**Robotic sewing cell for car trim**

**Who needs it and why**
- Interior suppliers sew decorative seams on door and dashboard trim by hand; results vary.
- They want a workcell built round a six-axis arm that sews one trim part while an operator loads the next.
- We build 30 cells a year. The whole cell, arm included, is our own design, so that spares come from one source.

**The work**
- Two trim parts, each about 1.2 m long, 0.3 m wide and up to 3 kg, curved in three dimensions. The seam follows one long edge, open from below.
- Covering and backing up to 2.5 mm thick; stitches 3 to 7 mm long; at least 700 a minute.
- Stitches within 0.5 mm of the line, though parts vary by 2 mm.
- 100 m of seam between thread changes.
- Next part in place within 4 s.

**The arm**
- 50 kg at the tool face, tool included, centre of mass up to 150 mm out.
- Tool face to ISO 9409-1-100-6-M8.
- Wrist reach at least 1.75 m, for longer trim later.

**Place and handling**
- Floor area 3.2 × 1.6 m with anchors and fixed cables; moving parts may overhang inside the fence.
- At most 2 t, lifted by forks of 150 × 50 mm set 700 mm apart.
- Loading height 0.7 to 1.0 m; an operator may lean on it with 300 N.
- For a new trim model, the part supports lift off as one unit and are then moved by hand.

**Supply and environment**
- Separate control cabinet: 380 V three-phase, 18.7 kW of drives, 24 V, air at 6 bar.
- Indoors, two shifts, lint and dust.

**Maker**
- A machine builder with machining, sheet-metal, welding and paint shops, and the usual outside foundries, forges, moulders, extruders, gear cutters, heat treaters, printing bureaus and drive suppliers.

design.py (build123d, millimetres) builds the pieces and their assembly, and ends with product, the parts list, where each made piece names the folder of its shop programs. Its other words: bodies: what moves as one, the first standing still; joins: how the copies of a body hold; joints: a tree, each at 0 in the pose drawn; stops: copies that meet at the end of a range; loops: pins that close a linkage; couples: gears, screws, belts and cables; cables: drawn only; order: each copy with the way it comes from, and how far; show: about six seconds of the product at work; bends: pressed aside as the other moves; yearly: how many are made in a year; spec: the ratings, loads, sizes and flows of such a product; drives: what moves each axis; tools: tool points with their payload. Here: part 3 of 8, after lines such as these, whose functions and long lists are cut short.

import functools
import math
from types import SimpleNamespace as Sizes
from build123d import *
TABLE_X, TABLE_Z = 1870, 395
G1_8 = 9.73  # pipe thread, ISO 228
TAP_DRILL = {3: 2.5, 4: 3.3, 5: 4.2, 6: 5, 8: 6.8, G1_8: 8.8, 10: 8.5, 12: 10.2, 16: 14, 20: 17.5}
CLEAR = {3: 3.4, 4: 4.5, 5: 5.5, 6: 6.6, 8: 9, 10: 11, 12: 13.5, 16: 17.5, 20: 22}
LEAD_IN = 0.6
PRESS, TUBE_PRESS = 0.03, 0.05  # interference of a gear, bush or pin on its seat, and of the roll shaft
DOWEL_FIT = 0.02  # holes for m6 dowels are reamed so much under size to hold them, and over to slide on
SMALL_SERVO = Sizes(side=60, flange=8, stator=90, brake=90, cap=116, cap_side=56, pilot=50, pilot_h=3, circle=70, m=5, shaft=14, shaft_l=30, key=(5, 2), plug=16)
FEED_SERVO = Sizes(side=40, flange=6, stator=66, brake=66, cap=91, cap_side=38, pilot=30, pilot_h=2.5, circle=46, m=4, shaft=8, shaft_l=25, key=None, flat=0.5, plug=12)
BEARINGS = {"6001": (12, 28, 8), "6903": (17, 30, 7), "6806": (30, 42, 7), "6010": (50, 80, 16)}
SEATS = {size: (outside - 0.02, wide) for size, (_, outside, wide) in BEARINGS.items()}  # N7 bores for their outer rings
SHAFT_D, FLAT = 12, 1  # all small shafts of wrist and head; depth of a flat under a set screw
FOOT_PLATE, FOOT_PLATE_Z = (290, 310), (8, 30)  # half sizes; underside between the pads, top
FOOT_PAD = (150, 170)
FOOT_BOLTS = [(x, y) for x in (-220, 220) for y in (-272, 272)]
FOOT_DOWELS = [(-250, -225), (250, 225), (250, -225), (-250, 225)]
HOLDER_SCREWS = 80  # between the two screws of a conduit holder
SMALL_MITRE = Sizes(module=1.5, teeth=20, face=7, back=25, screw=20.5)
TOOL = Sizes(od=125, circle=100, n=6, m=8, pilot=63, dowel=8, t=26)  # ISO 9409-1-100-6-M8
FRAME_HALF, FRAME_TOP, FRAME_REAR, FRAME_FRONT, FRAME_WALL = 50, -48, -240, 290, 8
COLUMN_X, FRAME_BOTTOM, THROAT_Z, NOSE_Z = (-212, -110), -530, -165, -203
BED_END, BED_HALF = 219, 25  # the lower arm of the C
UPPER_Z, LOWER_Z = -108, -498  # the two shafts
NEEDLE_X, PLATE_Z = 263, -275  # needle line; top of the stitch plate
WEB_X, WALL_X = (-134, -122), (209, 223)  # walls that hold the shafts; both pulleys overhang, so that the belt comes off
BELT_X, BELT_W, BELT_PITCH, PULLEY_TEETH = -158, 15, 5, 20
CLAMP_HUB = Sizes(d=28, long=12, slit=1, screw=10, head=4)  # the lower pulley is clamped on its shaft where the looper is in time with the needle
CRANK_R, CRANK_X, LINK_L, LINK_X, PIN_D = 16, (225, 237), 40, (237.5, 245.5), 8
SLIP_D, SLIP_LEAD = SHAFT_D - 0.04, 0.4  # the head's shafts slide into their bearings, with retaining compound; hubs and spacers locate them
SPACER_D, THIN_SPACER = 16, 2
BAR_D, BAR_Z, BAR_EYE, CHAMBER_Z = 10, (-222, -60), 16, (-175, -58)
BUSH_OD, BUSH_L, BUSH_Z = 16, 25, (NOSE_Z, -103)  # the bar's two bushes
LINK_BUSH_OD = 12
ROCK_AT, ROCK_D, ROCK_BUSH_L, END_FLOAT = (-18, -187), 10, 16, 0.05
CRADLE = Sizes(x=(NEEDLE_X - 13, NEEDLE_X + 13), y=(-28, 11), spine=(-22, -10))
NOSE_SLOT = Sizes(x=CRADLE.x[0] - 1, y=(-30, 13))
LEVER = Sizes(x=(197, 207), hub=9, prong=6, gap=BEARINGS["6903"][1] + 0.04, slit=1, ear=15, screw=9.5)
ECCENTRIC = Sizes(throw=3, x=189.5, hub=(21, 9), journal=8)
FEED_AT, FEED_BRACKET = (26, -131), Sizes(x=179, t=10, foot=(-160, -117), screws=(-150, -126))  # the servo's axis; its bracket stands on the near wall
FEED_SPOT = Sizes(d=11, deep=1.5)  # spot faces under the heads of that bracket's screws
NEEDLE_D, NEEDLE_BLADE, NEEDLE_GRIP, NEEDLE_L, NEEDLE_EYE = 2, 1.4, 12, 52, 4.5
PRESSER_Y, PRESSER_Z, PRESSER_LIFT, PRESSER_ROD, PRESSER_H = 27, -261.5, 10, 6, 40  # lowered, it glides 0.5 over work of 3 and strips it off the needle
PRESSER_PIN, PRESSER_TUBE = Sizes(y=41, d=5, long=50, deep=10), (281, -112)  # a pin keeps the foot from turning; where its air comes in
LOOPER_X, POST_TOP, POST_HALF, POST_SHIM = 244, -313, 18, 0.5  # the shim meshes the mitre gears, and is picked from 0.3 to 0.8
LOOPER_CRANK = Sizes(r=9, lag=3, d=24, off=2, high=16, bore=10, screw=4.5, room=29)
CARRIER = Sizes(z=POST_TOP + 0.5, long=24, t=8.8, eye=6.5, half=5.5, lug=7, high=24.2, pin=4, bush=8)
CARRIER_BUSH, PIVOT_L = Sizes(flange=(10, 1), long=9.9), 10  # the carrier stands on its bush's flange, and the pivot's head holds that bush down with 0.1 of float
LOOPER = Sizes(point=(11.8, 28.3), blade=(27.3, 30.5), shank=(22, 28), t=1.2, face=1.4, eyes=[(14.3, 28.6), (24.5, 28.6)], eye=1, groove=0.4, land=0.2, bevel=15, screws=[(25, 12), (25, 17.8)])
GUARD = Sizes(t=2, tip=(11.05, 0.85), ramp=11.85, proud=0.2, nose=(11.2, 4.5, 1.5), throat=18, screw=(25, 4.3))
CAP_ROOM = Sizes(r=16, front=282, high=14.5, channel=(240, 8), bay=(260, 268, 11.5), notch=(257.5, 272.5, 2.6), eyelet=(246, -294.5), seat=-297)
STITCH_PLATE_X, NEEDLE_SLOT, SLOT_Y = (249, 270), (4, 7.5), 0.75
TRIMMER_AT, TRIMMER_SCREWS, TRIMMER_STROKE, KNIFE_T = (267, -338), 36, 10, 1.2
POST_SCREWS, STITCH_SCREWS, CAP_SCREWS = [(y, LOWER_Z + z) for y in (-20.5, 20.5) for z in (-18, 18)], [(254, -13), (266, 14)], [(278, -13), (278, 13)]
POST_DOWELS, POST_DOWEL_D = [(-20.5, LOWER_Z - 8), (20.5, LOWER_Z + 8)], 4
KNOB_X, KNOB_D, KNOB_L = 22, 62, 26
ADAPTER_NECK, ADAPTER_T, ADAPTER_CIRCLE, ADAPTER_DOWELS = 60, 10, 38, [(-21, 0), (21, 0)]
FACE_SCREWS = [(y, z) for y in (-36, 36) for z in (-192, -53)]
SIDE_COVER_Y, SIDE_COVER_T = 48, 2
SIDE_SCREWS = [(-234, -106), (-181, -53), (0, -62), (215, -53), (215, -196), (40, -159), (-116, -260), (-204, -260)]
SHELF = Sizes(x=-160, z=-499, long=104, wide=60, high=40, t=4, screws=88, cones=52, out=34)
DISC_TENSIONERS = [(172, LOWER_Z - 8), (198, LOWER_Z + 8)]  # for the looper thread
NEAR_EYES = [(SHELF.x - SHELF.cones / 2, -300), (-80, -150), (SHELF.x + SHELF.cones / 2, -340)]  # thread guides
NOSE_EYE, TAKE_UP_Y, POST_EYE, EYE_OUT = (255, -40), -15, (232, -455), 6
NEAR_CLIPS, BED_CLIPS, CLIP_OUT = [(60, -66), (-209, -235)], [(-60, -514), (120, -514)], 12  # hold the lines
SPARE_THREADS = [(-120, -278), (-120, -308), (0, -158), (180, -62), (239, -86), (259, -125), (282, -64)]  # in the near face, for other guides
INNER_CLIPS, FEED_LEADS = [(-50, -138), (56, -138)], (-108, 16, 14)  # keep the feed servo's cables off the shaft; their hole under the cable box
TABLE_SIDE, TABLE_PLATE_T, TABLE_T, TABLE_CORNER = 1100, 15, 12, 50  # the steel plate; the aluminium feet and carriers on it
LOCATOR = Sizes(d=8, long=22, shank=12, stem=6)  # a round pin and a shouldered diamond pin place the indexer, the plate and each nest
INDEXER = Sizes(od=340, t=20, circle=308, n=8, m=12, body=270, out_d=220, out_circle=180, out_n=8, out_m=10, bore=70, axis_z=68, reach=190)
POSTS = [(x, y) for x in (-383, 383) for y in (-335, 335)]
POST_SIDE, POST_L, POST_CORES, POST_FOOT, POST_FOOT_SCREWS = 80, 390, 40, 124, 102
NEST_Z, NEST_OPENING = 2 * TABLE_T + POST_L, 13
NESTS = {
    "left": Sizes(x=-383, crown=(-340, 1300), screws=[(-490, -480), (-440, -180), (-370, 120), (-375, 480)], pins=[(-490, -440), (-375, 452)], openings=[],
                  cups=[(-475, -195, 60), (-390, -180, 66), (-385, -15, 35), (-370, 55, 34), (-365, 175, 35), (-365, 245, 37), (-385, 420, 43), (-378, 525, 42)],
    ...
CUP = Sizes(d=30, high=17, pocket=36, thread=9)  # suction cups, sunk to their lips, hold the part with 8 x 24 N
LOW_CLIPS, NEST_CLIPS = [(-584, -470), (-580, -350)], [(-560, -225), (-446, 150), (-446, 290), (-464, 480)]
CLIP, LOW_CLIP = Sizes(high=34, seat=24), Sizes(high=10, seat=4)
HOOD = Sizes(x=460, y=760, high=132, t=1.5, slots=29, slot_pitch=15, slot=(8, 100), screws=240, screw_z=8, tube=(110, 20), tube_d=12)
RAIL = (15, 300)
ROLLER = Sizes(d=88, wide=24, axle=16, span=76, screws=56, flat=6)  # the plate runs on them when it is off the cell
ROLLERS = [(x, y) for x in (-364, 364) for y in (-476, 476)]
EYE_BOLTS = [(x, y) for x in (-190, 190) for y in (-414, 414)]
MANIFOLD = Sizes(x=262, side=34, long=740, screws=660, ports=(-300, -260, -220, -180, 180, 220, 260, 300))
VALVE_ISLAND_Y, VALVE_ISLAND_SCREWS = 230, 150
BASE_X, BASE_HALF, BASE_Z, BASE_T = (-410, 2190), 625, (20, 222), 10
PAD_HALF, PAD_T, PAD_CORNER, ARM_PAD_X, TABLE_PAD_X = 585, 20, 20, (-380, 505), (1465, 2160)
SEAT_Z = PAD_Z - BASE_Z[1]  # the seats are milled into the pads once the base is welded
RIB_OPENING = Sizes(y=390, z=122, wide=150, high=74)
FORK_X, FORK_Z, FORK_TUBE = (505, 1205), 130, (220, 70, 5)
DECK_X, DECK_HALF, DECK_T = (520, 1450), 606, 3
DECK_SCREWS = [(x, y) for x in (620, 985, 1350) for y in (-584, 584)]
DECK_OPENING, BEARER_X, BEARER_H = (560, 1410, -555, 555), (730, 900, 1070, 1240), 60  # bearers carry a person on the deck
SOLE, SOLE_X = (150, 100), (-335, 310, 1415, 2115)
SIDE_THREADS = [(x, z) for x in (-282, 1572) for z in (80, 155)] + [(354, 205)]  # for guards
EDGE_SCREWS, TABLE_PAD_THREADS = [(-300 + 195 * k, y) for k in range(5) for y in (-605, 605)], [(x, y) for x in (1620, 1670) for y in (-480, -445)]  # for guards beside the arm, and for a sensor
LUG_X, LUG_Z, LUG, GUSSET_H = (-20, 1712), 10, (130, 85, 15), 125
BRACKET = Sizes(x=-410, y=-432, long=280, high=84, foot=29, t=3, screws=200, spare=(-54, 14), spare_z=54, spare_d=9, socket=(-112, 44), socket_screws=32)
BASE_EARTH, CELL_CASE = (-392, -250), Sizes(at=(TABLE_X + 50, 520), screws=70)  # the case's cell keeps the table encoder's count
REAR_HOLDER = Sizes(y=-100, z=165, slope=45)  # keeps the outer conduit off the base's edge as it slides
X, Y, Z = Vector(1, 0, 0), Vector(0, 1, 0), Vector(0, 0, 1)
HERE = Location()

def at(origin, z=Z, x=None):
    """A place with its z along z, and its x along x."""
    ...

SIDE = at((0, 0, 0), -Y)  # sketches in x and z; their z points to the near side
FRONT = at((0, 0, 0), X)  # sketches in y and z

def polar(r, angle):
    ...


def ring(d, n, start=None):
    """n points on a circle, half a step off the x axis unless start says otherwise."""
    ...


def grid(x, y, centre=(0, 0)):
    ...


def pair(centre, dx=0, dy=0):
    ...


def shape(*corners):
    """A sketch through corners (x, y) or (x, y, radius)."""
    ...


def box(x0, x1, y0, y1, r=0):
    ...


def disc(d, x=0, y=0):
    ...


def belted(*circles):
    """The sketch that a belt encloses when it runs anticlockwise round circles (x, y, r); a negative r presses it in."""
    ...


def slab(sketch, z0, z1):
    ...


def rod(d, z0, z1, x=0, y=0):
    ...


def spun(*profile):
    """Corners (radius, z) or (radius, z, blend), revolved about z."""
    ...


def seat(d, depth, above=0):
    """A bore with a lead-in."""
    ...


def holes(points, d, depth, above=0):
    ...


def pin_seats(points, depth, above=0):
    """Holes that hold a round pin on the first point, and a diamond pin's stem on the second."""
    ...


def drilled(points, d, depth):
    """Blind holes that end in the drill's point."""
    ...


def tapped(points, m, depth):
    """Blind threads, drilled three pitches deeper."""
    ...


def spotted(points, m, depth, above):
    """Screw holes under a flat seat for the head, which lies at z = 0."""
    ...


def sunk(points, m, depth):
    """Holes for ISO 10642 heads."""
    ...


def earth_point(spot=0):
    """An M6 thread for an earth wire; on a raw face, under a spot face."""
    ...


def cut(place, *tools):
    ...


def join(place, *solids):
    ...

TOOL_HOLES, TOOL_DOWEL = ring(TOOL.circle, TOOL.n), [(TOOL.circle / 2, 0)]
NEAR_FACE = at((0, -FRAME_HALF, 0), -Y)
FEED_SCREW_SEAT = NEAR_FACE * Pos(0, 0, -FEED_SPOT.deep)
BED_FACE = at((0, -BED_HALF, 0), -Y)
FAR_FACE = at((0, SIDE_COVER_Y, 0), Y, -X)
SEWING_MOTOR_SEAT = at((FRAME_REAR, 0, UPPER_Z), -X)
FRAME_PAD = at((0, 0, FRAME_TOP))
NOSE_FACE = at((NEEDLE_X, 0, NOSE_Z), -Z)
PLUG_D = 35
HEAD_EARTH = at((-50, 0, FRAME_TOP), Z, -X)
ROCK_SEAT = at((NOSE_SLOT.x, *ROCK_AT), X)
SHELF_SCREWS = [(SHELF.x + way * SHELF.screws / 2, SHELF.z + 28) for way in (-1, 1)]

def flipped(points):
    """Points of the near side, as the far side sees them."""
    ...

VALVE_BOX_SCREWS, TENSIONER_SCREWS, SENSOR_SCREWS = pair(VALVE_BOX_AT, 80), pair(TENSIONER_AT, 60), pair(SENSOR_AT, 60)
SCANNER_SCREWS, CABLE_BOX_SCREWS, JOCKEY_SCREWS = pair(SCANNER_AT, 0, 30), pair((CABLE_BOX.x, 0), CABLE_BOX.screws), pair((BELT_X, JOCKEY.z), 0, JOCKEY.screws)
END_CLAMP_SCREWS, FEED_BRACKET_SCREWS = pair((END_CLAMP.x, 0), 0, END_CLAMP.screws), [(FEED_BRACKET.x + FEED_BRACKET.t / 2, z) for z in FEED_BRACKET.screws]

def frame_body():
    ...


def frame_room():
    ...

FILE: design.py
def make_head_frame():
    outside, wide = SEATS["6001"]
    with BuildPart() as frame:
        add(frame_body())
        add(frame_room(), mode=Mode.SUBTRACT)
        cut(FAR_FACE, slab(box(-400, 400, -600, 0), 0, 10), *tapped(flipped(SIDE_SCREWS + SHELF_SCREWS), 4, 10), *holes(flipped(SCANNER_SCREWS), 4, 12))
        cut(FRAME_PAD, slab(box(-300, 400, -60, 60), 0, 10), *tapped(ring(ADAPTER_CIRCLE, 4), 8, 17), *drilled(ADAPTER_DOWELS, LOCATOR.d - DOWEL_FIT, LOCATOR.shank + 1), *tapped(CABLE_BOX_SCREWS, 4, 9))
        cut(FRAME_PAD, *tapped(END_CLAMP_SCREWS, 6, 12), *holes([FEED_LEADS[:2]], FEED_LEADS[2], 20))
        cut(HEAD_EARTH, *earth_point())
        cut(SEWING_MOTOR_SEAT, slab(box(-60, 60, -80, 80), 0, 10), seat(SMALL_SERVO.pilot, 14), *holes(ring(SMALL_SERVO.circle, 4), 5, 14))
        cut(at((WEB_X[0], 0, UPPER_Z), -X), rod(outside, -wide, 0), rod(24, -14, 0))
        cut(at((COLUMN_X[0], 0, LOWER_Z), -X), rod(40, 0, 5), rod(PLUG_D, -16, 0))  # way in for the bearing
        cut(at((WEB_X[1], 0, LOWER_Z), -X), rod(outside, -wide, 0), rod(24, -22, 0))
        cut(at((FRAME_FRONT, 0, 0), X), slab(box(-60, 60, -220, 0), 0, 10), *tapped(FACE_SCREWS, 4, 10), slab(box(*NOSE_SLOT.y, NOSE_Z - 10, CHAMBER_Z[0] + 10), NOSE_SLOT.x - FRAME_FRONT, 0))
        cut(ROCK_SEAT, seat(BUSH_OD - PRESS, NOSE_SLOT.x - LEVER.x[1] + 2))
        cut(at((WALL_X[1], 0, UPPER_Z), X), rod(outside, -wide, 0), rod(24, -16, 0))
        cut(at((BED_END, 0, LOWER_Z), X), slab(box(-30, 30, -30, 30), 0, 10), seat(outside, wide), rod(24, -22, 0))
        cut(at((BED_END, 0, 0), X), *tapped(POST_SCREWS, 4, 10), *drilled(POST_DOWELS, POST_DOWEL_D - DOWEL_FIT, 9))
        cut(NOSE_FACE, slab(box(-16, 40, -60, 60), 0, 10), *holes([(0, -PRESSER_Y)], 16, 32), *drilled([(0, -PRESSER_PIN.y)], PRESSER_PIN.d + 0.5, 24),
            *tapped([(NOSE_EYE[0] - NEEDLE_X, -NOSE_EYE[1])], 4, 9))
        cut(NEAR_FACE, *holes([(KNOB_X, UPPER_Z)], 18 - PRESS, 24), *holes([PRESSER_TUBE], 4.5, 11), *tapped(VALVE_BOX_SCREWS + TENSIONER_SCREWS + SHELF_SCREWS + JOCKEY_SCREWS + NEAR_EYES + NEAR_CLIPS, 4, 10))
        cut(NEAR_FACE, *holes(FEED_BRACKET_SCREWS, CLEAR[5], FRAME_WALL + 1), *holes(INNER_CLIPS, 4, FRAME_WALL + 1), *tapped(SPARE_THREADS, 4, 4))
        cut(FEED_SCREW_SEAT, *holes(FEED_BRACKET_SCREWS, FEED_SPOT.d, 0, FEED_SPOT.deep))
        cut(BED_FACE, *holes(SENSOR_SCREWS + DISC_TENSIONERS[:1], 4, 14), *tapped(BED_CLIPS, 4, 9))
        cut(at((KNOB_X + 8, -SMALL_MITRE.screw, THROAT_Z - 1), -Z), *holes([(0, 0)], 10, 15))  # for the key of the knob's gear
    return frame.part


def make_side_cover():
    rear, column, top = FRAME_REAR + 1, COLUMN_X, FRAME_TOP - 0.5
    corners = [(rear, top, 3), (rear, THROAT_Z - 2, 8), (column[0] + 1, -250, 60), (column[0] + 1, FRAME_BOTTOM + 3, 4), (column[1] - 1, FRAME_BOTTOM + 3, 4), (column[1] - 1, -221, 4), (-56, THROAT_Z + 1, 4),
               (141, THROAT_Z + 1, 10), (191, NOSE_Z + 1, 10), (WALL_X[1], NOSE_Z + 1, 3), (WALL_X[1], top, 3)]
    with BuildPart() as cover:
        extrude(shape(*[(-x, z, r) for x, z, r in corners]), SIDE_COVER_T, dir=Z)
        cut(HERE, *holes(flipped(SIDE_SCREWS + SHELF_SCREWS), CLEAR[4], 0, SIDE_COVER_T))
    return cover.part


def make_face_cover():
    rim = box(-FRAME_HALF, FRAME_HALF, NOSE_Z - 2, FRAME_TOP + 2, 8)
    with BuildPart() as cover:
        add(slab(rim, 0, 30))
        crown = Solid.make_cylinder(500, 200, Plane((-100, (NOSE_Z + FRAME_TOP) / 2, 29 - 500), z_dir=X))
        add(crown, mode=Mode.INTERSECT)
        fillet(cover.faces().sort_by(Axis.Z)[-1].edges(), 4)
        cut(HERE, slab(box(5 - FRAME_HALF, FRAME_HALF - 5, NOSE_Z + 20, FRAME_TOP - 14, 6), 0, 20))
        cut(at((0, 0, 14)), *spotted(FACE_SCREWS, 4, 14, 20))
    return cover.part


def make_head_adapter():
    with BuildPart() as adapter:
        add(spun((0, 5), (TOOL.pilot / 2 - 0.02 - LEAD_IN, 5), (TOOL.pilot / 2 - 0.02, 5 - LEAD_IN), (TOOL.pilot / 2 - 0.02, 0), (64, 0), (65, -1), (65, 1 - ADAPTER_T), (64, -ADAPTER_T),
                 (ADAPTER_NECK / 2 + 3, -ADAPTER_T), (ADAPTER_NECK / 2, -ADAPTER_T - 3), (ADAPTER_NECK / 2, FRAME_TOP), (0, FRAME_TOP)))
        cut(HERE, *holes(TOOL_HOLES, CLEAR[TOOL.m], ADAPTER_T), *holes(TOOL_DOWEL, TOOL.dowel + DOWEL_FIT, ADAPTER_T))
        cut(at((0, 0, -22)), *spotted(ring(ADAPTER_CIRCLE, 4), 8, 30, 30))
        cut(at((0, 0, FRAME_TOP), -Z), *drilled(ADAPTER_DOWELS, LOCATOR.d + DOWEL_FIT, LOCATOR.shank))
    return adapter.part


PULLEY_SCREW_Z, PULLEY_HUB_Z, ECCENTRIC_SCREW_Z = BELT_W / 2 + 6.5, BELT_W / 2 + 10.5, ECCENTRIC.hub[1] / 2
CLAMP_HUB_Z = (BELT_W / 2 + 2.5, BELT_W / 2 + 2.5 + CLAMP_HUB.long)
PULLEY_END_X, CLAMP_END_X, LOOPER_CRANK_Z = BELT_X + PULLEY_HUB_Z, BELT_X + CLAMP_HUB_Z[1], CARRIER.z - CARRIER_BUSH.flange[1] - LOOPER_CRANK.high
UPPER_SHAFT_X, LOWER_SHAFT_X = (FRAME_REAR + SMALL_SERVO.shaft_l + 2, CRANK_X[1]), (BELT_X - 10, LOOPER_X - 12)
POST_SHAFT_Z, ROCK_SHAFT_X = (LOWER_Z + 12, LOOPER_CRANK_Z + LOOPER_CRANK.bore - 0.5), (LEVER.x[0], CRADLE.x[1])
LOWER_MITRE_TURN = 180 / SMALL_MITRE.teeth + 72  # of its set screw, from the top toward the far side


def about(middle):
    return middle - 5, middle + 5


# Every set screw bears on a flat; the looper is timed at the lower pulley, which has none. Each: its angle round the shaft, its two ends
UPPER_FLATS = [(-90, UPPER_SHAFT_X[0], UPPER_SHAFT_X[0] + 16), *[(-90, *about(x)) for x in (BELT_X + PULLEY_SCREW_Z, KNOB_X + SMALL_MITRE.screw)], (180, CRANK_X[0] + 1, CRANK_X[1])]
LOWER_FLATS = [(90 - LOWER_MITRE_TURN, LOOPER_X - SMALL_MITRE.back, LOWER_SHAFT_X[1])]
POST_FLATS = [(0, POST_SHAFT_Z[0], LOWER_Z + SMALL_MITRE.back), (0, LOOPER_CRANK_Z - 1, POST_SHAFT_Z[1])]


def screw_flat(angle, z0, z1):
    return slab(box(SHAFT_D / 2 - FLAT, SHAFT_D, -SHAFT_D, SHAFT_D), z0, z1).moved(Rot(0, 0, angle))


def shaft_profile(d, long):
    r = d / 2
    return [(r - SLIP_LEAD, 0), (r, SLIP_LEAD), (r, long - SLIP_LEAD), (r - SLIP_LEAD, long)]


def head_shaft(ends, screw_flats=(), d=SLIP_D):
    start, long = ends[0], ends[1] - ends[0]
    with BuildPart() as shaft:
        add(spun((0, 0), *shaft_profile(d, long), (0, long)))
        for angle, z0, z1 in screw_flats:
            cut(HERE, screw_flat(angle, z0 - start, z1 - start))
    return shaft.part


def make_upper_shaft():
    return head_shaft(UPPER_SHAFT_X, UPPER_FLATS)


def make_lower_shaft():
    return head_shaft(LOWER_SHAFT_X, LOWER_FLATS)


def make_post_shaft():
    return head_shaft(POST_SHAFT_Z, POST_FLATS)


def make_rock_shaft():
    return head_shaft(ROCK_SHAFT_X, d=ROCK_D)


def crank_outline():
    """The heavy end balances the needle bar."""
    return belted((CRANK_R, 0, 9), (-5, 0, 20))


def make_needle_crank():
    t = CRANK_X[1] - CRANK_X[0]
    with BuildPart() as crank:
        extrude(crank_outline(), t)
        cut(HERE, rod(SHAFT_D + 0.02, 0, t), rod(PIN_D - DOWEL_FIT, 0, t, CRANK_R))
        cut(at((0, 0, t / 2), -X), rod(5, 0, 30))
    return crank.part


def link_outline():
    return belted((0, 0, 8.5), (LINK_L / 2, -35, -30), (LINK_L, 0, 8.5), (LINK_L / 2, 35, -30))


def make_needle_link():
    t = LINK_X[1] - LINK_X[0]
    with BuildPart() as link:
        extrude(link_outline(), t)
        cut(HERE, *holes([(0, 0), (LINK_L, 0)], LINK_BUSH_OD - PRESS, 0, t))
    return link.part


STUD_PIN = [x + 0.5 - NEEDLE_X for x in LINK_X]
STUD_PROFILE = [(0, STUD_PIN[0]), (PIN_D / 2 - 0.51, STUD_PIN[0]), (PIN_D / 2 - 0.01, STUD_PIN[0] + 0.5), (PIN_D / 2 - 0.01, STUD_PIN[1]), (8, STUD_PIN[1]), (8, 13), (0, 13)]


def make_bar_stud():
    """z = 0 is the needle bar's axis; the pin points back into the link."""
    with BuildPart() as stud:
        add(spun(*STUD_PROFILE))
        cut(at((0, 0, 0), X), rod(BAR_D + 0.02, -10, 10))
        cut(HERE, rod(5, 0, 13))
    return stud.part


def make_needle_bar():
    with BuildPart() as bar:
        add(rod(BAR_D, 0, BAR_Z[1] - BAR_Z[0]))
        cut(at((0, 0, 0), -Z), *drilled([(0, 0)], NEEDLE_D + 0.05, NEEDLE_GRIP))
        cut(at((0, 0, 6), X), rod(3, -BAR_D, BAR_D))
        cut(at((0, 0, BAR_EYE), Y), rod(2.5, -BAR_D, BAR_D))
    return bar.part


def needle_frame_outline():
    """Drawn in y and z: a boss for each of the bar's bushes, and a spine that clears its stud."""
    (near, far), (back, front), (low, high) = CRADLE.y, CRADLE.spine, BUSH_Z
    return shape((near, low, 4), (far, low, 2), (far, low + BUSH_L, 2), (front, low + BUSH_L, 5.5), (front, high, 5.5), (far, high, 2), (far, high + BUSH_L, 2), (back, high + BUSH_L, 10),
                 (back, low + BUSH_L + 14, 12), (near, low + BUSH_L, 12))


def make_needle_frame():
    """x = 0 is the needle line."""
    half = (CRADLE.x[1] - CRADLE.x[0]) / 2
    with BuildPart() as frame:
        join(FRONT, slab(needle_frame_outline(), -half, half))
        cut(FRONT, rod(ROCK_D - PRESS, -half, half, *ROCK_AT))
        cut(at((0, 0, NOSE_Z), -Z), rod(BUSH_OD - PRESS, NOSE_Z - BUSH_Z[1] - BUSH_L, 0), *tapped([(0, -TAKE_UP_Y)], 4, 7))
    return frame.part


FORK, LEVER_T = Vector(FEED_AT) - Vector(ROCK_AT), LEVER.x[1] - LEVER.x[0] - 2 * END_FLOAT
FORK_L, FORK_ANGLE = FORK.length, math.degrees(math.atan2(FORK.Y, FORK.X))
LEVER_SCREW = at((LEVER.hub, LEVER.screw, LEVER_T / 2), X)


def lever_outline():
    """Drawn in y and z round the rock shaft; its fork straddles the eccentric's bearing."""
    half, hub = LEVER.gap / 2, LEVER.hub
    wide, top, floor = half + LEVER.prong, FORK_L + ECCENTRIC.throw + 2, FORK_L - half - ECCENTRIC.throw - 1
    fork = [(floor - 5, -wide, 12), (top, -wide, 4), (top, -half, 1), (floor, -half, 10), (floor, half, 10), (top, half, 1), (top, wide, 4), (floor - 2, wide, 8)]
    turned = [(*tuple(Vector(along, across).rotate(Axis.Z, FORK_ANGLE))[:2], r) for along, across, r in fork]
    return shape((-hub, -hub, hub - 0.5), (hub, -hub, hub - 0.5), (hub, LEVER.ear + 3, 5.2), *turned, (4, 30, 12), (4, LEVER.ear, 5.2), (-hub, LEVER.ear, 2))


def make_feed_lever():
    """Its slit hub is clamped with the servo at zero and the needle in the middle of its guard."""
    with BuildPart() as lever:
        extrude(lever_outline(), LEVER_T)
        cut(HERE, rod(ROCK_D + 0.02, 0, LEVER_T), slab(box(-LEVER.slit / 2, LEVER.slit / 2, 0, LEVER.ear + 1), 0, LEVER_T))
        cut(LEVER_SCREW, rod(CLEAR[4], -LEVER.hub, 0), rod(4, -2 * LEVER.hub, -LEVER.hub))
    return lever.part


def eccentric_profile():
    (d, long), r, end = ECCENTRIC.hub, BEARINGS["6903"][0] / 2, ECCENTRIC.hub[1] + ECCENTRIC.journal
    return [(0, 0), (d / 2, 0), (d / 2, long), (r, long), (r, end - LEAD_IN), (r - LEAD_IN, end), (0, end)]


ECCENTRIC_SCREW = at((-ECCENTRIC.throw, 0, ECCENTRIC_SCREW_Z), X)


def make_feed_eccentric():
    """Round its journal; the servo's shaft passes off centre."""
    with BuildPart() as eccentric:
        add(spun(*eccentric_profile()))
        cut(HERE, rod(FEED_SERVO.shaft + 0.02, 0, ECCENTRIC.hub[1] + ECCENTRIC.journal, -ECCENTRIC.throw))
        cut(ECCENTRIC_SCREW, rod(4, 0, ECCENTRIC.hub[0]))
    return eccentric.part


INNER_WALL_Y = FRAME_WALL - FRAME_HALF


def feed_bracket_outline():
    """Drawn in y and z; its arm passes under the upper shaft."""
    (y, z), half, (low, high) = FEED_AT, FEED_SERVO.side / 2, FEED_BRACKET.foot
    return shape((INNER_WALL_Y, low), (y - half, z - half, 20), (y + half, z - half, 4), (y + half, z + half, 4), (y - half + 2, z + half, 2), (y - half - 3, high, 5.2), (INNER_WALL_Y, high))


def make_feed_bracket():
    t = FEED_BRACKET.t
    with BuildPart() as bracket:
        extrude(feed_bracket_outline(), t)
        cut(Pos(FEED_AT), rod(FEED_SERVO.pilot, 0, t), *holes(ring(FEED_SERVO.circle, 4), FEED_SERVO.m, 0, t))
        cut(at((INNER_WALL_Y, 0, t / 2), -X), *tapped([(z, 0) for z in FEED_BRACKET.screws], 5, 16))
    return bracket.part


def presser_outline():
    """Drawn in y and z round the needle line, the sole on z = 0; it turns up both ways along the seam."""
    near, far = PRESSER_Y - 7, PRESSER_PIN.y + 5
    return shape((-12, 3.5), (-6, 0), (6, 0), (near, 8, 3.2), (far, 8), (far, PRESSER_H), (near, PRESSER_H), (near, 12.5, 3.2), (4.5, 3.5, 3.2), (-5, 3.5, 3.2), (-10.5, 6.5))


def make_presser_foot():
    with BuildPart() as foot:
        join(FRONT, slab(presser_outline(), -7, 7))
        cut(HERE, rod(8, 0, 5), rod(PRESSER_ROD + 0.02, 0, PRESSER_H, 0, PRESSER_Y))
        cut(at((0, PRESSER_PIN.y, PRESSER_H)), *drilled([(0, 0)], PRESSER_PIN.d - DOWEL_FIT, PRESSER_PIN.deep + 1))
        cut(at((0, PRESSER_Y, 21), X), rod(4, 0, 8))
    return foot.part


POST_REAR, POST_BACK, POST_FRONT, POST_NOSE, PLATE_T, POST_BASE = BED_END + POST_SHIM, 226, 276, 285, 2.8, (LOWER_Z - BED_HALF, LOWER_Z + BED_HALF)
POST_SIDE_FACE, TRIMMER_HOLES = at((0, -POST_HALF, 0), -Y), pair(TRIMMER_AT, 0, TRIMMER_SCREWS)
POST_BEARING_Z = (LOWER_Z + SMALL_MITRE.back, LOOPER_CRANK_Z - THIN_SPACER)  # the outer faces of its two bearings
CAP_TOP, ROLLER_SLOT = PLATE_Z - PLATE_T, Sizes(wide=CARRIER.bush + 0.05, deep=4.5)


def post_outline():
    low, high = POST_BASE
    return shape((POST_REAR, low), (POST_FRONT, low), (POST_FRONT, -350, 20), (POST_NOSE, -326, 20), (POST_NOSE, POST_TOP), (POST_BACK, POST_TOP), (POST_BACK, high, 5.5), (POST_REAR, high))


def roller_slot():
    half = ROLLER_SLOT.wide / 2
    return box(LOOPER_X, LOOPER_X + LOOPER_CRANK.r + CARRIER.long + half + 0.5, -half, half, 3.2)


def make_post():
    outside, wide = SEATS["6001"]
    foot, (lower, upper) = POST_BASE, POST_BEARING_Z
    with BuildPart() as post:
        join(SIDE, slab(post_outline(), -POST_HALF, POST_HALF), slab(box(POST_REAR, POST_FRONT, *foot), -BED_HALF, BED_HALF))
        cut(at((POST_REAR, 0, LOWER_Z), X), rod(34, 0, 20))
        cut(at((LOOPER_X, 0, 0)), rod(PLUG_D, foot[0], lower), rod(outside, lower, lower + wide), rod(20, lower, upper), rod(outside, upper - wide, upper), rod(LOOPER_CRANK.room, upper, POST_TOP))
        cut(at((0, 0, POST_TOP)), slab(roller_slot(), -ROLLER_SLOT.deep, 0), *tapped(CAP_SCREWS, 3, 10))
        cut(at((POST_FRONT - 12, 0, 0), X), *holes(POST_SCREWS, CLEAR[4], 50, 20))
        cut(at((POST_REAR, 0, 0), -X, -Y), *drilled(flipped(POST_DOWELS), POST_DOWEL_D + DOWEL_FIT, 9))
        cut(POST_SIDE_FACE, *tapped([*TRIMMER_HOLES, POST_EYE], 4, 9))
        cut(at((POST_FRONT, 0, LOWER_Z + SMALL_MITRE.screw), X), *holes([(0, 0)], 5, 16))  # for the key of the post shaft's gear
    return post.part


def make_post_shim():
    with BuildPart() as shim:
        extrude(box(-BED_HALF, BED_HALF, *POST_BASE, 2), POST_SHIM)
        cut(HERE, rod(34, 0, POST_SHIM, 0, LOWER_Z), *holes(POST_SCREWS + POST_DOWELS, CLEAR[4], 0, POST_SHIM))
    return shim.part


def cap_outline():
    return shape((POST_BACK, POST_TOP), (POST_NOSE, POST_TOP), (POST_NOSE, CAP_TOP, 6), (STITCH_PLATE_X[0], CAP_TOP), (POST_BACK, POST_TOP + 17, 6))


def cap_rooms():
    """The room of the carrier, the channel of the looper over it with a bay for the needle guard, and the notch of the knife."""
    (rear, half), front, (start, end, wide) = CAP_ROOM.channel, CAP_ROOM.front, CAP_ROOM.bay
    channel = shape((rear, -half, 3.2), (front, -half, 3.2), (front, half, 3.2), (end, half, 4), (start, wide, 4), (rear, wide, 3.2))
    return belted((LOOPER_X, 0, CAP_ROOM.r), (front - 3.2, 3.2 - half, 3.2), (front - 3.2, half - 3.2, 3.2)), channel, box(*CAP_ROOM.notch[:2], -POST_HALF - 8, 0, 3.2)


def make_post_cap():
    room, channel, notch = cap_rooms()
    with BuildPart() as cap:
        join(SIDE, slab(cap_outline(), -POST_HALF, POST_HALF))
        cut(HERE, slab(room, POST_TOP, POST_TOP + CAP_ROOM.high), slab(channel, POST_TOP, CAP_TOP), slab(notch, CAP_TOP - CAP_ROOM.notch[2], CAP_TOP))
        cut(at((0, 0, CAP_TOP)), *tapped(STITCH_SCREWS, 3, 9))
        cut(at((0, 0, CAP_ROOM.seat)), *spotted(CAP_SCREWS, 3, CAP_ROOM.seat - POST_TOP, CAP_TOP - CAP_ROOM.seat))
        cut(POST_SIDE_FACE, *holes([CAP_ROOM.eyelet], 4.1, POST_HALF))
    return cap.part


LOOPER_PIVOT = polar(LOOPER_CRANK.r, 180 + LOOPER_CRANK.lag)  # with the needle at the top
LOOPER_CRANK_SCREW = at((0, 0, LOOPER_CRANK.screw), X)


def looper_crank_outline():
    return disc(LOOPER_CRANK.d, *polar(LOOPER_CRANK.off, 180 + LOOPER_CRANK.lag))


def make_looper_crank():
    with BuildPart() as crank:
        extrude(looper_crank_outline(), LOOPER_CRANK.high)
        cut(at((0, 0, 0), -Z), *drilled([(0, 0)], SHAFT_D + 0.02, LOOPER_CRANK.bore))
        cut(at((0, 0, LOOPER_CRANK.high)), *tapped([LOOPER_PIVOT], 3, 8))
        cut(LOOPER_CRANK_SCREW, rod(4, 0, LOOPER_CRANK.d))
    return crank.part


LOOPER_SEAT = at((0, LOOPER.face, 0), -Y)  # on the carrier


def carrier_outline():
    end = LOOPER.shank[1] - 2.5
    return belted((0, 0, CARRIER.eye), (end, 2.5 - CARRIER.half, 2.5), (end, CARRIER.lug - 2.5, 2.5))


def carrier_lug():
    return box(*LOOPER.shank, LOOPER.face, CARRIER.lug + 1)


def make_looper_carrier():
    """The crank's pivot is on z, and x points to the roller's pin."""
    with BuildPart() as carrier:
        extrude(carrier_outline(), CARRIER.t)
        extrude(carrier_outline() & carrier_lug(), CARRIER.high)
        cut(HERE, rod(CARRIER.bush - PRESS, 0, CARRIER.t))
        cut(at((0, 0, 0), -Z), *drilled([(CARRIER.long, 0)], CARRIER.pin - DOWEL_FIT, 6.5))
        cut(LOOPER_SEAT, *holes(LOOPER.screws, 3, CARRIER.lug))
        cut(at((0, 0, CARRIER.high)), *holes([GUARD.screw], 3, CARRIER.high - LOOPER.screws[1][1]))
    return carrier.part


def guard_outline():
    """In the carrier's x and y: a tongue that leads the needle past the looper's point, and a nose that keeps it there."""
    (front, back), (x, y, r), face, under = LOOPER.shank, GUARD.nose, LOOPER.face + GUARD.proud, LOOPER.face - LOOPER.t
    tongue = [(GUARD.throat, face, 1.2), (GUARD.ramp, face, 1.4), (*GUARD.tip, 0.1), (GUARD.ramp, under, 2), (GUARD.throat - 1, under, 2), (front - 2, LOOPER.face, 1.2)]
    nose = [(front + 2, CARRIER.lug, 2), (front - 1, y + r, 2), (x - r, y + r, r), (x - r, y - r, r), (x + 0.4, y - r, r), (x + 3, y - 0.4, 1.2), (GUARD.throat, y - 0.4, 1.2)]
    return shape(*tongue, (back, LOOPER.face), (back, CARRIER.lug, 2.5), *nose)


def make_needle_guard():
    with BuildPart() as guard:
        extrude(guard_outline(), GUARD.t)
        cut(HERE, *holes([GUARD.screw], CLEAR[3], 0, GUARD.t))
    return guard.part


def looper_outline():
    (x, _), (under, top), (front, back), foot = LOOPER.point, LOOPER.blade, LOOPER.shank, CARRIER.t + 0.2
    return shape((back, foot), (back, top, 4), (x + 3.6, top, 5), (x - 0.3, LOOPER.point[1], 0.2), (x + 2, under, 3), (front, under, 2), (front, foot))


def looper_groove():
    (front, y), (back, _) = LOOPER.eyes
    return front, back, y - LOOPER.eye / 2, y + LOOPER.eye / 2


def make_looper():
    """Its thread comes in at the heel, lies in a groove on the needle's side and leaves at the point, which is bevelled from the other side."""
    x = LOOPER.point[0]
    with BuildPart() as looper:
        extrude(looper_outline(), LOOPER.t)
        cut(HERE, *holes(LOOPER.eyes, LOOPER.eye, 0, LOOPER.t), *holes(LOOPER.screws, CLEAR[3], 0, LOOPER.t), slab(box(*looper_groove()), 0, LOOPER.groove))
        cut(SIDE, slab(shape((x, LOOPER.land), (x + 8, LOOPER.land + 8 * math.tan(math.radians(LOOPER.bevel))), (x - 1, 3), (x - 1, LOOPER.land)), -LOOPER.blade[1], -LOOPER.blade[0]))
    return looper.part


def make_stitch_plate():
    """The knife shears the threads on the lower front edge of its slot."""
    wide, long = NEEDLE_SLOT
    with BuildPart() as plate:
        with BuildSketch():
            add(box(*STITCH_PLATE_X, -POST_HALF, POST_HALF, 3))
            with Locations((NEEDLE_X, SLOT_Y)):
                SlotOverall(long, wide, rotation=90, mode=Mode.SUBTRACT)
        extrude(amount=PLATE_T)
        cut(at((0, 0, PLATE_T)), *sunk(STITCH_SCREWS, 3, PLATE_T))
    return plate.part


def make_hand_knob():
    """z = 0 is on the upper shaft."""
    r, back = SHAFT_D / 2, FRAME_HALF + 0.5
    with BuildPart() as knob:
        add(spun((0, 12), (r - LEAD_IN, 12), (r, 12 + LEAD_IN), (r, back), (12, back), (12, back + 4), (KNOB_D / 2, back + 4, 2), (KNOB_D / 2, back + 4 + KNOB_L, 4), (0, back + 4 + KNOB_L)))
        cut(at((0, 0, back + 4 + KNOB_L)), *drilled([(0, 0)], 14, 8))
        cut(HERE, screw_flat(0, 12, SMALL_MITRE.back))
    return knob.part


CONE_PINS = [(way * SHELF.cones / 2, SHELF.out) for way in (-1, 1)]

def make_cone_shelf():
    """An angle along x; its heel is at the origin."""
    with BuildPart() as shelf:
        join(FRONT, slab(shape((0, 0), (SHELF.wide, 0), (SHELF.wide, SHELF.t), (SHELF.t, SHELF.t), (SHELF.t, SHELF.high), (0, SHELF.high)), -SHELF.long / 2, SHELF.long / 2))
        cut(HERE, *holes(CONE_PINS, CLEAR[6], 0, SHELF.t))
        cut(SIDE, *holes([(x - SHELF.x, z - SHELF.z) for x, z in SHELF_SCREWS], CLEAR[4], SHELF.t))
    return shelf.part


# ---- The table
ROLLER_SCREWS = [p for centre in ROLLERS for p in pair(centre, 0, ROLLER.screws)]
POST_FOOT_HOLES = [p for centre in POSTS for p in grid(POST_FOOT_SCREWS, POST_FOOT_SCREWS, centre)]
RAIL_Y = HOOD.y / 2 - HOOD.t - RAIL[0] / 2
RAIL_SCREWS = grid(160, 2 * RAIL_Y)
MANIFOLD_SCREWS = grid(2 * MANIFOLD.x, MANIFOLD.screws)
ISLAND_SCREWS = pair((0, VALVE_ISLAND_Y), VALVE_ISLAND_SCREWS)
TABLE_SCREWS = ring(INDEXER.out_circle, INDEXER.out_n)
TABLE_PINS, INDEXER_PINS = ring(INDEXER.out_circle, 2, 0), ring(INDEXER.circle, 2, 0)


def make_table_plate():
    half, t = TABLE_SIDE / 2, TABLE_PLATE_T
    with BuildPart() as plate:
        extrude(box(-half, half, -half, half, TABLE_CORNER), t)
        top = at((0, 0, t))
        cut(top, *[slab(box(x - 50, x + 50, y - ROLLER.wide / 2 - 1, y + ROLLER.wide / 2 + 1, 5), -t, 0) for x, y in ROLLERS], rod(INDEXER.bore, -t, 0))
        for points, d in ((TABLE_SCREWS, CLEAR[INDEXER.out_m]), (POST_FOOT_HOLES, 10), (EYE_BOLTS, 12), (ROLLER_SCREWS + RAIL_SCREWS + MANIFOLD_SCREWS + ISLAND_SCREWS, 6)):
            cut(top, *holes(points, d, t))
        cut(top, *pin_seats(TABLE_PINS, t))  # pressed into the plate, the pins slide into the indexer and spare its bearing
    return plate.part


def make_roller():
    r, half = ROLLER.d / 2, ROLLER.wide / 2
    with BuildPart() as roller:
        add(spun((ROLLER.axle / 2 + 0.05, -half), (r, -half, 4), (r, half, 4), (ROLLER.axle / 2 + 0.05, half)))
    return roller.part


def make_roller_axle():
    """Along x; the flats at its ends lie against the plate."""
    with BuildPart() as axle:
        join(FRONT, rod(ROLLER.axle, -ROLLER.span / 2, ROLLER.span / 2))
        for way in (-1, 1):
            cut(HERE, slab(box(way * (ROLLER.wide / 2 + 0.5), way * ROLLER.span, -10, 10), ROLLER.flat, 10))
        cut(at((0, 0, -ROLLER.flat), -Z), *spotted(pair((0, 0), ROLLER.screws), 6, 20, 5))
    return axle.part


def post_section():
    """The 80 x 80 slotted profile: its outline, and its hollow."""
    half = POST_SIDE / 2
    slot = [(-4, 0), (-4, 4.5), (-10, 4.5), (-10, 7), (-5, 12.5), (5, 12.5), (10, 7), (10, 4.5), (4, 4.5), (4, 0)]
    side = [(2 - half, -half)] + [(centre + u, v - half) for centre in (-POST_CORES / 2, POST_CORES / 2) for u, v in slot] + [(half - 2, -half)]
    hollow = [(-12, -12), (-10, -24), (10, -24)]
    round_about = lambda points: [p for k in range(4) for p in [(x * math.cos(k * math.pi / 2) - y * math.sin(k * math.pi / 2), x * math.sin(k * math.pi / 2) + y * math.cos(k * math.pi / 2)) for x, y in points]]
    return round_about(side), round_about(hollow)


def make_table_post():
    outline, hollow = post_section()
    cores = grid(POST_CORES, POST_CORES)
    with BuildPart() as post:
        extrude(shape(*outline), POST_L, dir=Z)
        cut(HERE, slab(shape(*hollow), 0, POST_L))
        for end in (at((0, 0, 0), -Z), at((0, 0, POST_L))):
            cut(end, *tapped(cores, 8, 18))
    return post.part


def make_post_foot():
    half = POST_FOOT / 2
    with BuildPart() as foot:
        extrude(box(-half, half, -half, half, 8), TABLE_T)
        cut(HERE, *holes(grid(POST_FOOT_SCREWS, POST_FOOT_SCREWS), CLEAR[10], 0, TABLE_T))
        cut(at((0, 0, 0), -Z), *sunk(grid(POST_CORES, POST_CORES), 8, TABLE_T))
    return foot.part


def post_tops(nest):
    return [p for centre in POSTS if centre[0] == nest.x for p in grid(POST_CORES, POST_CORES, centre)]


def ports(nest):
    return [(x, y) for x, y, _ in nest.cups]


def nest_carrier(nest, clips=()):
    with BuildPart() as carrier:
        with BuildSketch():
            add(shape(*nest.plan))
            add([box(x - 46, x + 46, y - 46, y + 46, 8) for x, y in POSTS if x == nest.x] + [box(x - 12, x + 40, y - 20, y + 20, 6) for x, y in clips])
        extrude(amount=TABLE_T)
        cut(at((0, 0, TABLE_T)), *sunk(post_tops(nest), 8, TABLE_T), *holes(nest.screws, CLEAR[8], TABLE_T), *holes(ports(nest), 22, TABLE_T), *holes(clips, 6, TABLE_T),
            *pin_seats(nest.pins, TABLE_T))
    return carrier.part


def nest_ridge(nest):
    """The nest's height along y; the heights are evenly spaced."""
    first, last = (f(p[1] for p in nest.plan) for f in (min, max))
    stations = [first - 20 + (last - first + 40) * k / (len(nest.heights) - 1) for k in range(len(nest.heights))]
    return Edge.make_spline([(0, y, high) for y, high in zip(stations, nest.heights)], parameters=stations)


def nest_form(nest):
    """The back of the trim part: one crown, carried along the ridge."""
    (apex, r), (left, right), ridge = nest.crown, (f(p[0] for p in nest.plan) for f in (min, max)), nest_ridge(nest)
    crown = [Vector(x, 0, math.sqrt(r * r - (x - apex) ** 2) - r) for x in (left - 15 + (right - left + 30) * k / 8 for k in range(9))]
    return Solid.extrude(Face.make_surface_from_array_of_points([[ridge.position_at(k / 80) + p for p in crown] for k in range(81)], min_deg=3), (0, 0, -150))


def contoured_nest(side):
    nest = NESTS[side]
    with BuildPart() as block:
        add(slab(shape(*nest.plan), 0, 120))
        cut(at((0, 0, 0), -Z, -X), *tapped(flipped(nest.screws), 8, 11), *holes(flipped(ports(nest)), G1_8, CUP.thread), *drilled(flipped(nest.pins), LOCATOR.d + DOWEL_FIT, LOCATOR.shank))
        add(block.part.solid() & nest_form(nest), mode=Mode.REPLACE)
        for x, y, floor in nest.cups:
            cut(at((x, y, floor)), rod(CUP.pocket, 0, 30), rod(G1_8, -CUP.thread, 0), rod(TAP_DRILL[G1_8], -floor, 0))
        for p in nest.openings:
            cut(Pos(p), rod(NEST_OPENING, 0, 120))
    return block.part


def make_left_carrier():
    return nest_carrier(NESTS["left"], LOW_CLIPS + NEST_CLIPS)


def make_right_carrier():
    return nest_carrier(NESTS["right"])


def make_left_nest():
    return contoured_nest("left")


def make_right_nest():
    return contoured_nest("right")


def edge_clip(size):
    with BuildPart() as clip:
        extrude(box(-10, 10, -18, 18, 4), size.high)
        cut(at((0, 0, size.seat)), *spotted([(0, 0)], 6, size.seat, size.high - size.seat))
    return clip.part


def make_nest_clip():
    return edge_clip(CLIP)


def make_low_nest_clip():
    return edge_clip(LOW_CLIP)


def wall(long, high, t):
    """A wall folded up from a sheet on z = 0, inside radius t; its outside lies on y = 0."""
    start = 2 * t
    corner = spun((t, -long / 2), (start, -long / 2), (start, long / 2), (t, long / 2)).moved(Pos(0, -start, start) * FRONT) & slab(box(-long, long, -start, 0), 0, start)
    return [*corner.solids(), slab(box(-long / 2, long / 2, -t, 0), start, high)]


HOOD_SLOTS = [(k - (HOOD.slots - 1) / 2) * HOOD.slot_pitch for k in range(HOOD.slots)]
HOOD_SLOT_Z = 12


def make_hood():
    """Drawn as it is folded, top down."""
    x, y, bend = HOOD.x / 2, HOOD.y / 2, 2 * HOOD.t
    with BuildPart() as hood:
        extrude(box(bend - x, x - bend, bend - y, y - bend), HOOD.t)
        for turn, out, long in ((0, y, HOOD.x), (90, x, HOOD.y), (180, y, HOOD.x), (270, x, HOOD.y)):
            join(Rot(0, 0, turn) * Pos(0, out), *wall(long - 2 * bend, HOOD.high, HOOD.t))
        slots = [slab(box(u - HOOD.slot[0] / 2, u + HOOD.slot[0] / 2, HOOD_SLOT_Z, HOOD_SLOT_Z + HOOD.slot[1]), -y, y) for u in HOOD_SLOTS]
        cut(SIDE, *slots, *holes(pair((0, HOOD.high - HOOD.screw_z), HOOD.screws), CLEAR[5], y, y))
        cut(FRONT, rod(HOOD.tube_d, -x, x, -HOOD.tube[0], HOOD.high - HOOD.tube[1]))
    return hood.part


def make_hood_rail():
    side, long = RAIL
    with BuildPart() as rail:
        extrude(box(-long / 2, long / 2, -side / 2, side / 2), side)
        cut(HERE, *holes([(x, 0) for x, y in RAIL_SCREWS[:2]], CLEAR[6], 0, side))
        cut(SIDE, *holes(pair((0, HOOD.screw_z), HOOD.screws), 5, side, side))
    return rail.part


# ---- The base
def flat(outline, t, *openings):
    with BuildPart() as plate:
        with BuildSketch():
            add(outline)
            for opening in openings:
                add(opening, mode=Mode.SUBTRACT)
        extrude(amount=t)
    return plate.part


def make_base_side():
    wide, high = FORK_TUBE[0] / 2 + 0.3, FORK_TUBE[1] / 2
    return flat(box(*BASE_X, *BASE_Z), BASE_T, *[box(x - wide, x + wide, FORK_Z - high, FORK_Z + high + 0.6, 10) for x in FORK_X], *[disc(6, *p) for p in SIDE_THREADS])


def cross_plate(*threads):
    half, o = BASE_HALF - BASE_T, RIB_OPENING
    return flat(box(-half, half, *BASE_Z), BASE_T, *[box(y - o.wide / 2, y + o.wide / 2, o.z - o.high / 2, o.z + o.high / 2, 20) for y in (-o.y, o.y)], *[disc(6, *p) for p in threads])


def make_cross_plate():
    return cross_plate()


def make_rear_plate():
    return cross_plate(*pair((REAR_HOLDER.y, REAR_HOLDER.z), *polar(HOLDER_SCREWS, 90 - REAR_HOLDER.slope)))


BRACKET_FOOT_HOLES = pair((0, -19), BRACKET.screws)
BRACKET_SCREWS = [(BRACKET.x - y, BRACKET.y + x) for x, y in BRACKET_FOOT_HOLES]


def make_base_top():
    windows = [box(x0, x1 + 0.6, -PAD_HALF - 0.3, PAD_HALF + 0.3, PAD_CORNER - 1) for x0, x1 in (ARM_PAD_X, TABLE_PAD_X)] + [box(*DECK_OPENING, 30)]  # each pad is pushed against its window's rear edge
    return flat(box(*BASE_X, -BASE_HALF, BASE_HALF), BASE_T, *windows, *[disc(6, *p) for p in DECK_SCREWS + BRACKET_SCREWS + EDGE_SCREWS], disc(8, *BASE_EARTH))


def make_deck_bearer():
    """Its ends lie under the top plate, and its middle under the deck."""
    half, inner, top = BASE_HALF - BASE_T, DECK_OPENING[3] - 1, BASE_Z[1] + BASE_T
    side = [(half, top - BEARER_H), (half, BASE_Z[1]), (inner, BASE_Z[1]), (inner, top)]
    return flat(shape(*side, *flipped(side[::-1])), BASE_T)


def foot_seats():
    (x, y), (long, wide) = FOOT_PLATE, FOOT_PAD
    return [box(i * (x - long + 4), i * (x + 4), j * (y - wide - 6), j * (y + 4), 20) for i, j in grid(2, 2)]


def make_arm_pad():
    with BuildPart() as pad:
        extrude(box(*ARM_PAD_X, -PAD_HALF, PAD_HALF, PAD_CORNER), PAD_T)
        cut(HERE, *[slab(outline, SEAT_Z, PAD_T) for outline in foot_seats()], *holes(FOOT_BOLTS, 20, 0, PAD_T), *pin_seats(FOOT_DOWELS, 0, PAD_T))
    return pad.part


INDEXER_SCREWS, INDEXER_SEAT_D, CELL_CASE_SCREWS = ring(INDEXER.circle, INDEXER.n), INDEXER.od + 4, pair(CELL_CASE.at, CELL_CASE.screws)


def make_table_pad():
    with BuildPart() as pad:
        extrude(box(*TABLE_PAD_X, -PAD_HALF, PAD_HALF, PAD_CORNER), PAD_T)
        cut(at((TABLE_X, 0, 0)), rod(INDEXER_SEAT_D, SEAT_Z, PAD_T), rod(INDEXER.bore, 0, PAD_T), rod(60, 0, PAD_T, 130, 480), *holes(INDEXER_SCREWS, INDEXER.m, 0, PAD_T),
            *pin_seats(INDEXER_PINS, 0, PAD_T))
        cut(at((0, 0, PAD_T)), *tapped(CELL_CASE_SCREWS, 4, 9), *holes(TABLE_PAD_THREADS, 8, PAD_T))
    return pad.part


def make_deck_cover():
    return flat(box(*DECK_X, -DECK_HALF, DECK_HALF, 4), DECK_T, *[disc(CLEAR[6], *p) for p in DECK_SCREWS])


def make_fork_tube():
    wide, high, t = FORK_TUBE
    with BuildPart() as tube:
        with BuildSketch():
            RectangleRounded(wide, high, 2 * t)
            RectangleRounded(wide - 2 * t, high - 2 * t, t, mode=Mode.SUBTRACT)
        extrude(amount=BASE_HALF, both=True)
    return tube.part


def make_sole():
    return flat(shape(*grid(*SOLE)), BASE_Z[0])


LUG_SCREW, LUG_ANCHOR = (0, -52), (-30, -62)  # the cell is levelled, then bolted to the floor with M12 anchors


def make_base_lug():
    return flat(box(-LUG[0] / 2, LUG[0] / 2, -LUG[1], 0), LUG[2], disc(16, *LUG_SCREW), disc(CLEAR[12], *LUG_ANCHOR))


def make_gusset():
    return flat(shape((0, 0), (LUG[1], 0), (LUG[1], 4), (8, GUSSET_H), (0, GUSSET_H)), BASE_T)


SOCKET_SCREWS = pair(BRACKET.socket, 0, BRACKET.socket_screws)


def make_plug_bracket():
    half, bend = BRACKET.long / 2, 2 * BRACKET.t
    with BuildPart() as bracket:
        extrude(box(-half, half, -BRACKET.foot, -bend), BRACKET.t)
        add(wall(BRACKET.long, BRACKET.high, BRACKET.t))
        cut(HERE, *holes(BRACKET_FOOT_HOLES, CLEAR[6], 0, BRACKET.t))
        cut(SIDE, *holes([(x, BRACKET.spare_z) for x in BRACKET.spare], BRACKET.spare_d, 0, BRACKET.t), *holes(SOCKET_SCREWS, CLEAR[5], 0, BRACKET.t))
    return bracket.part
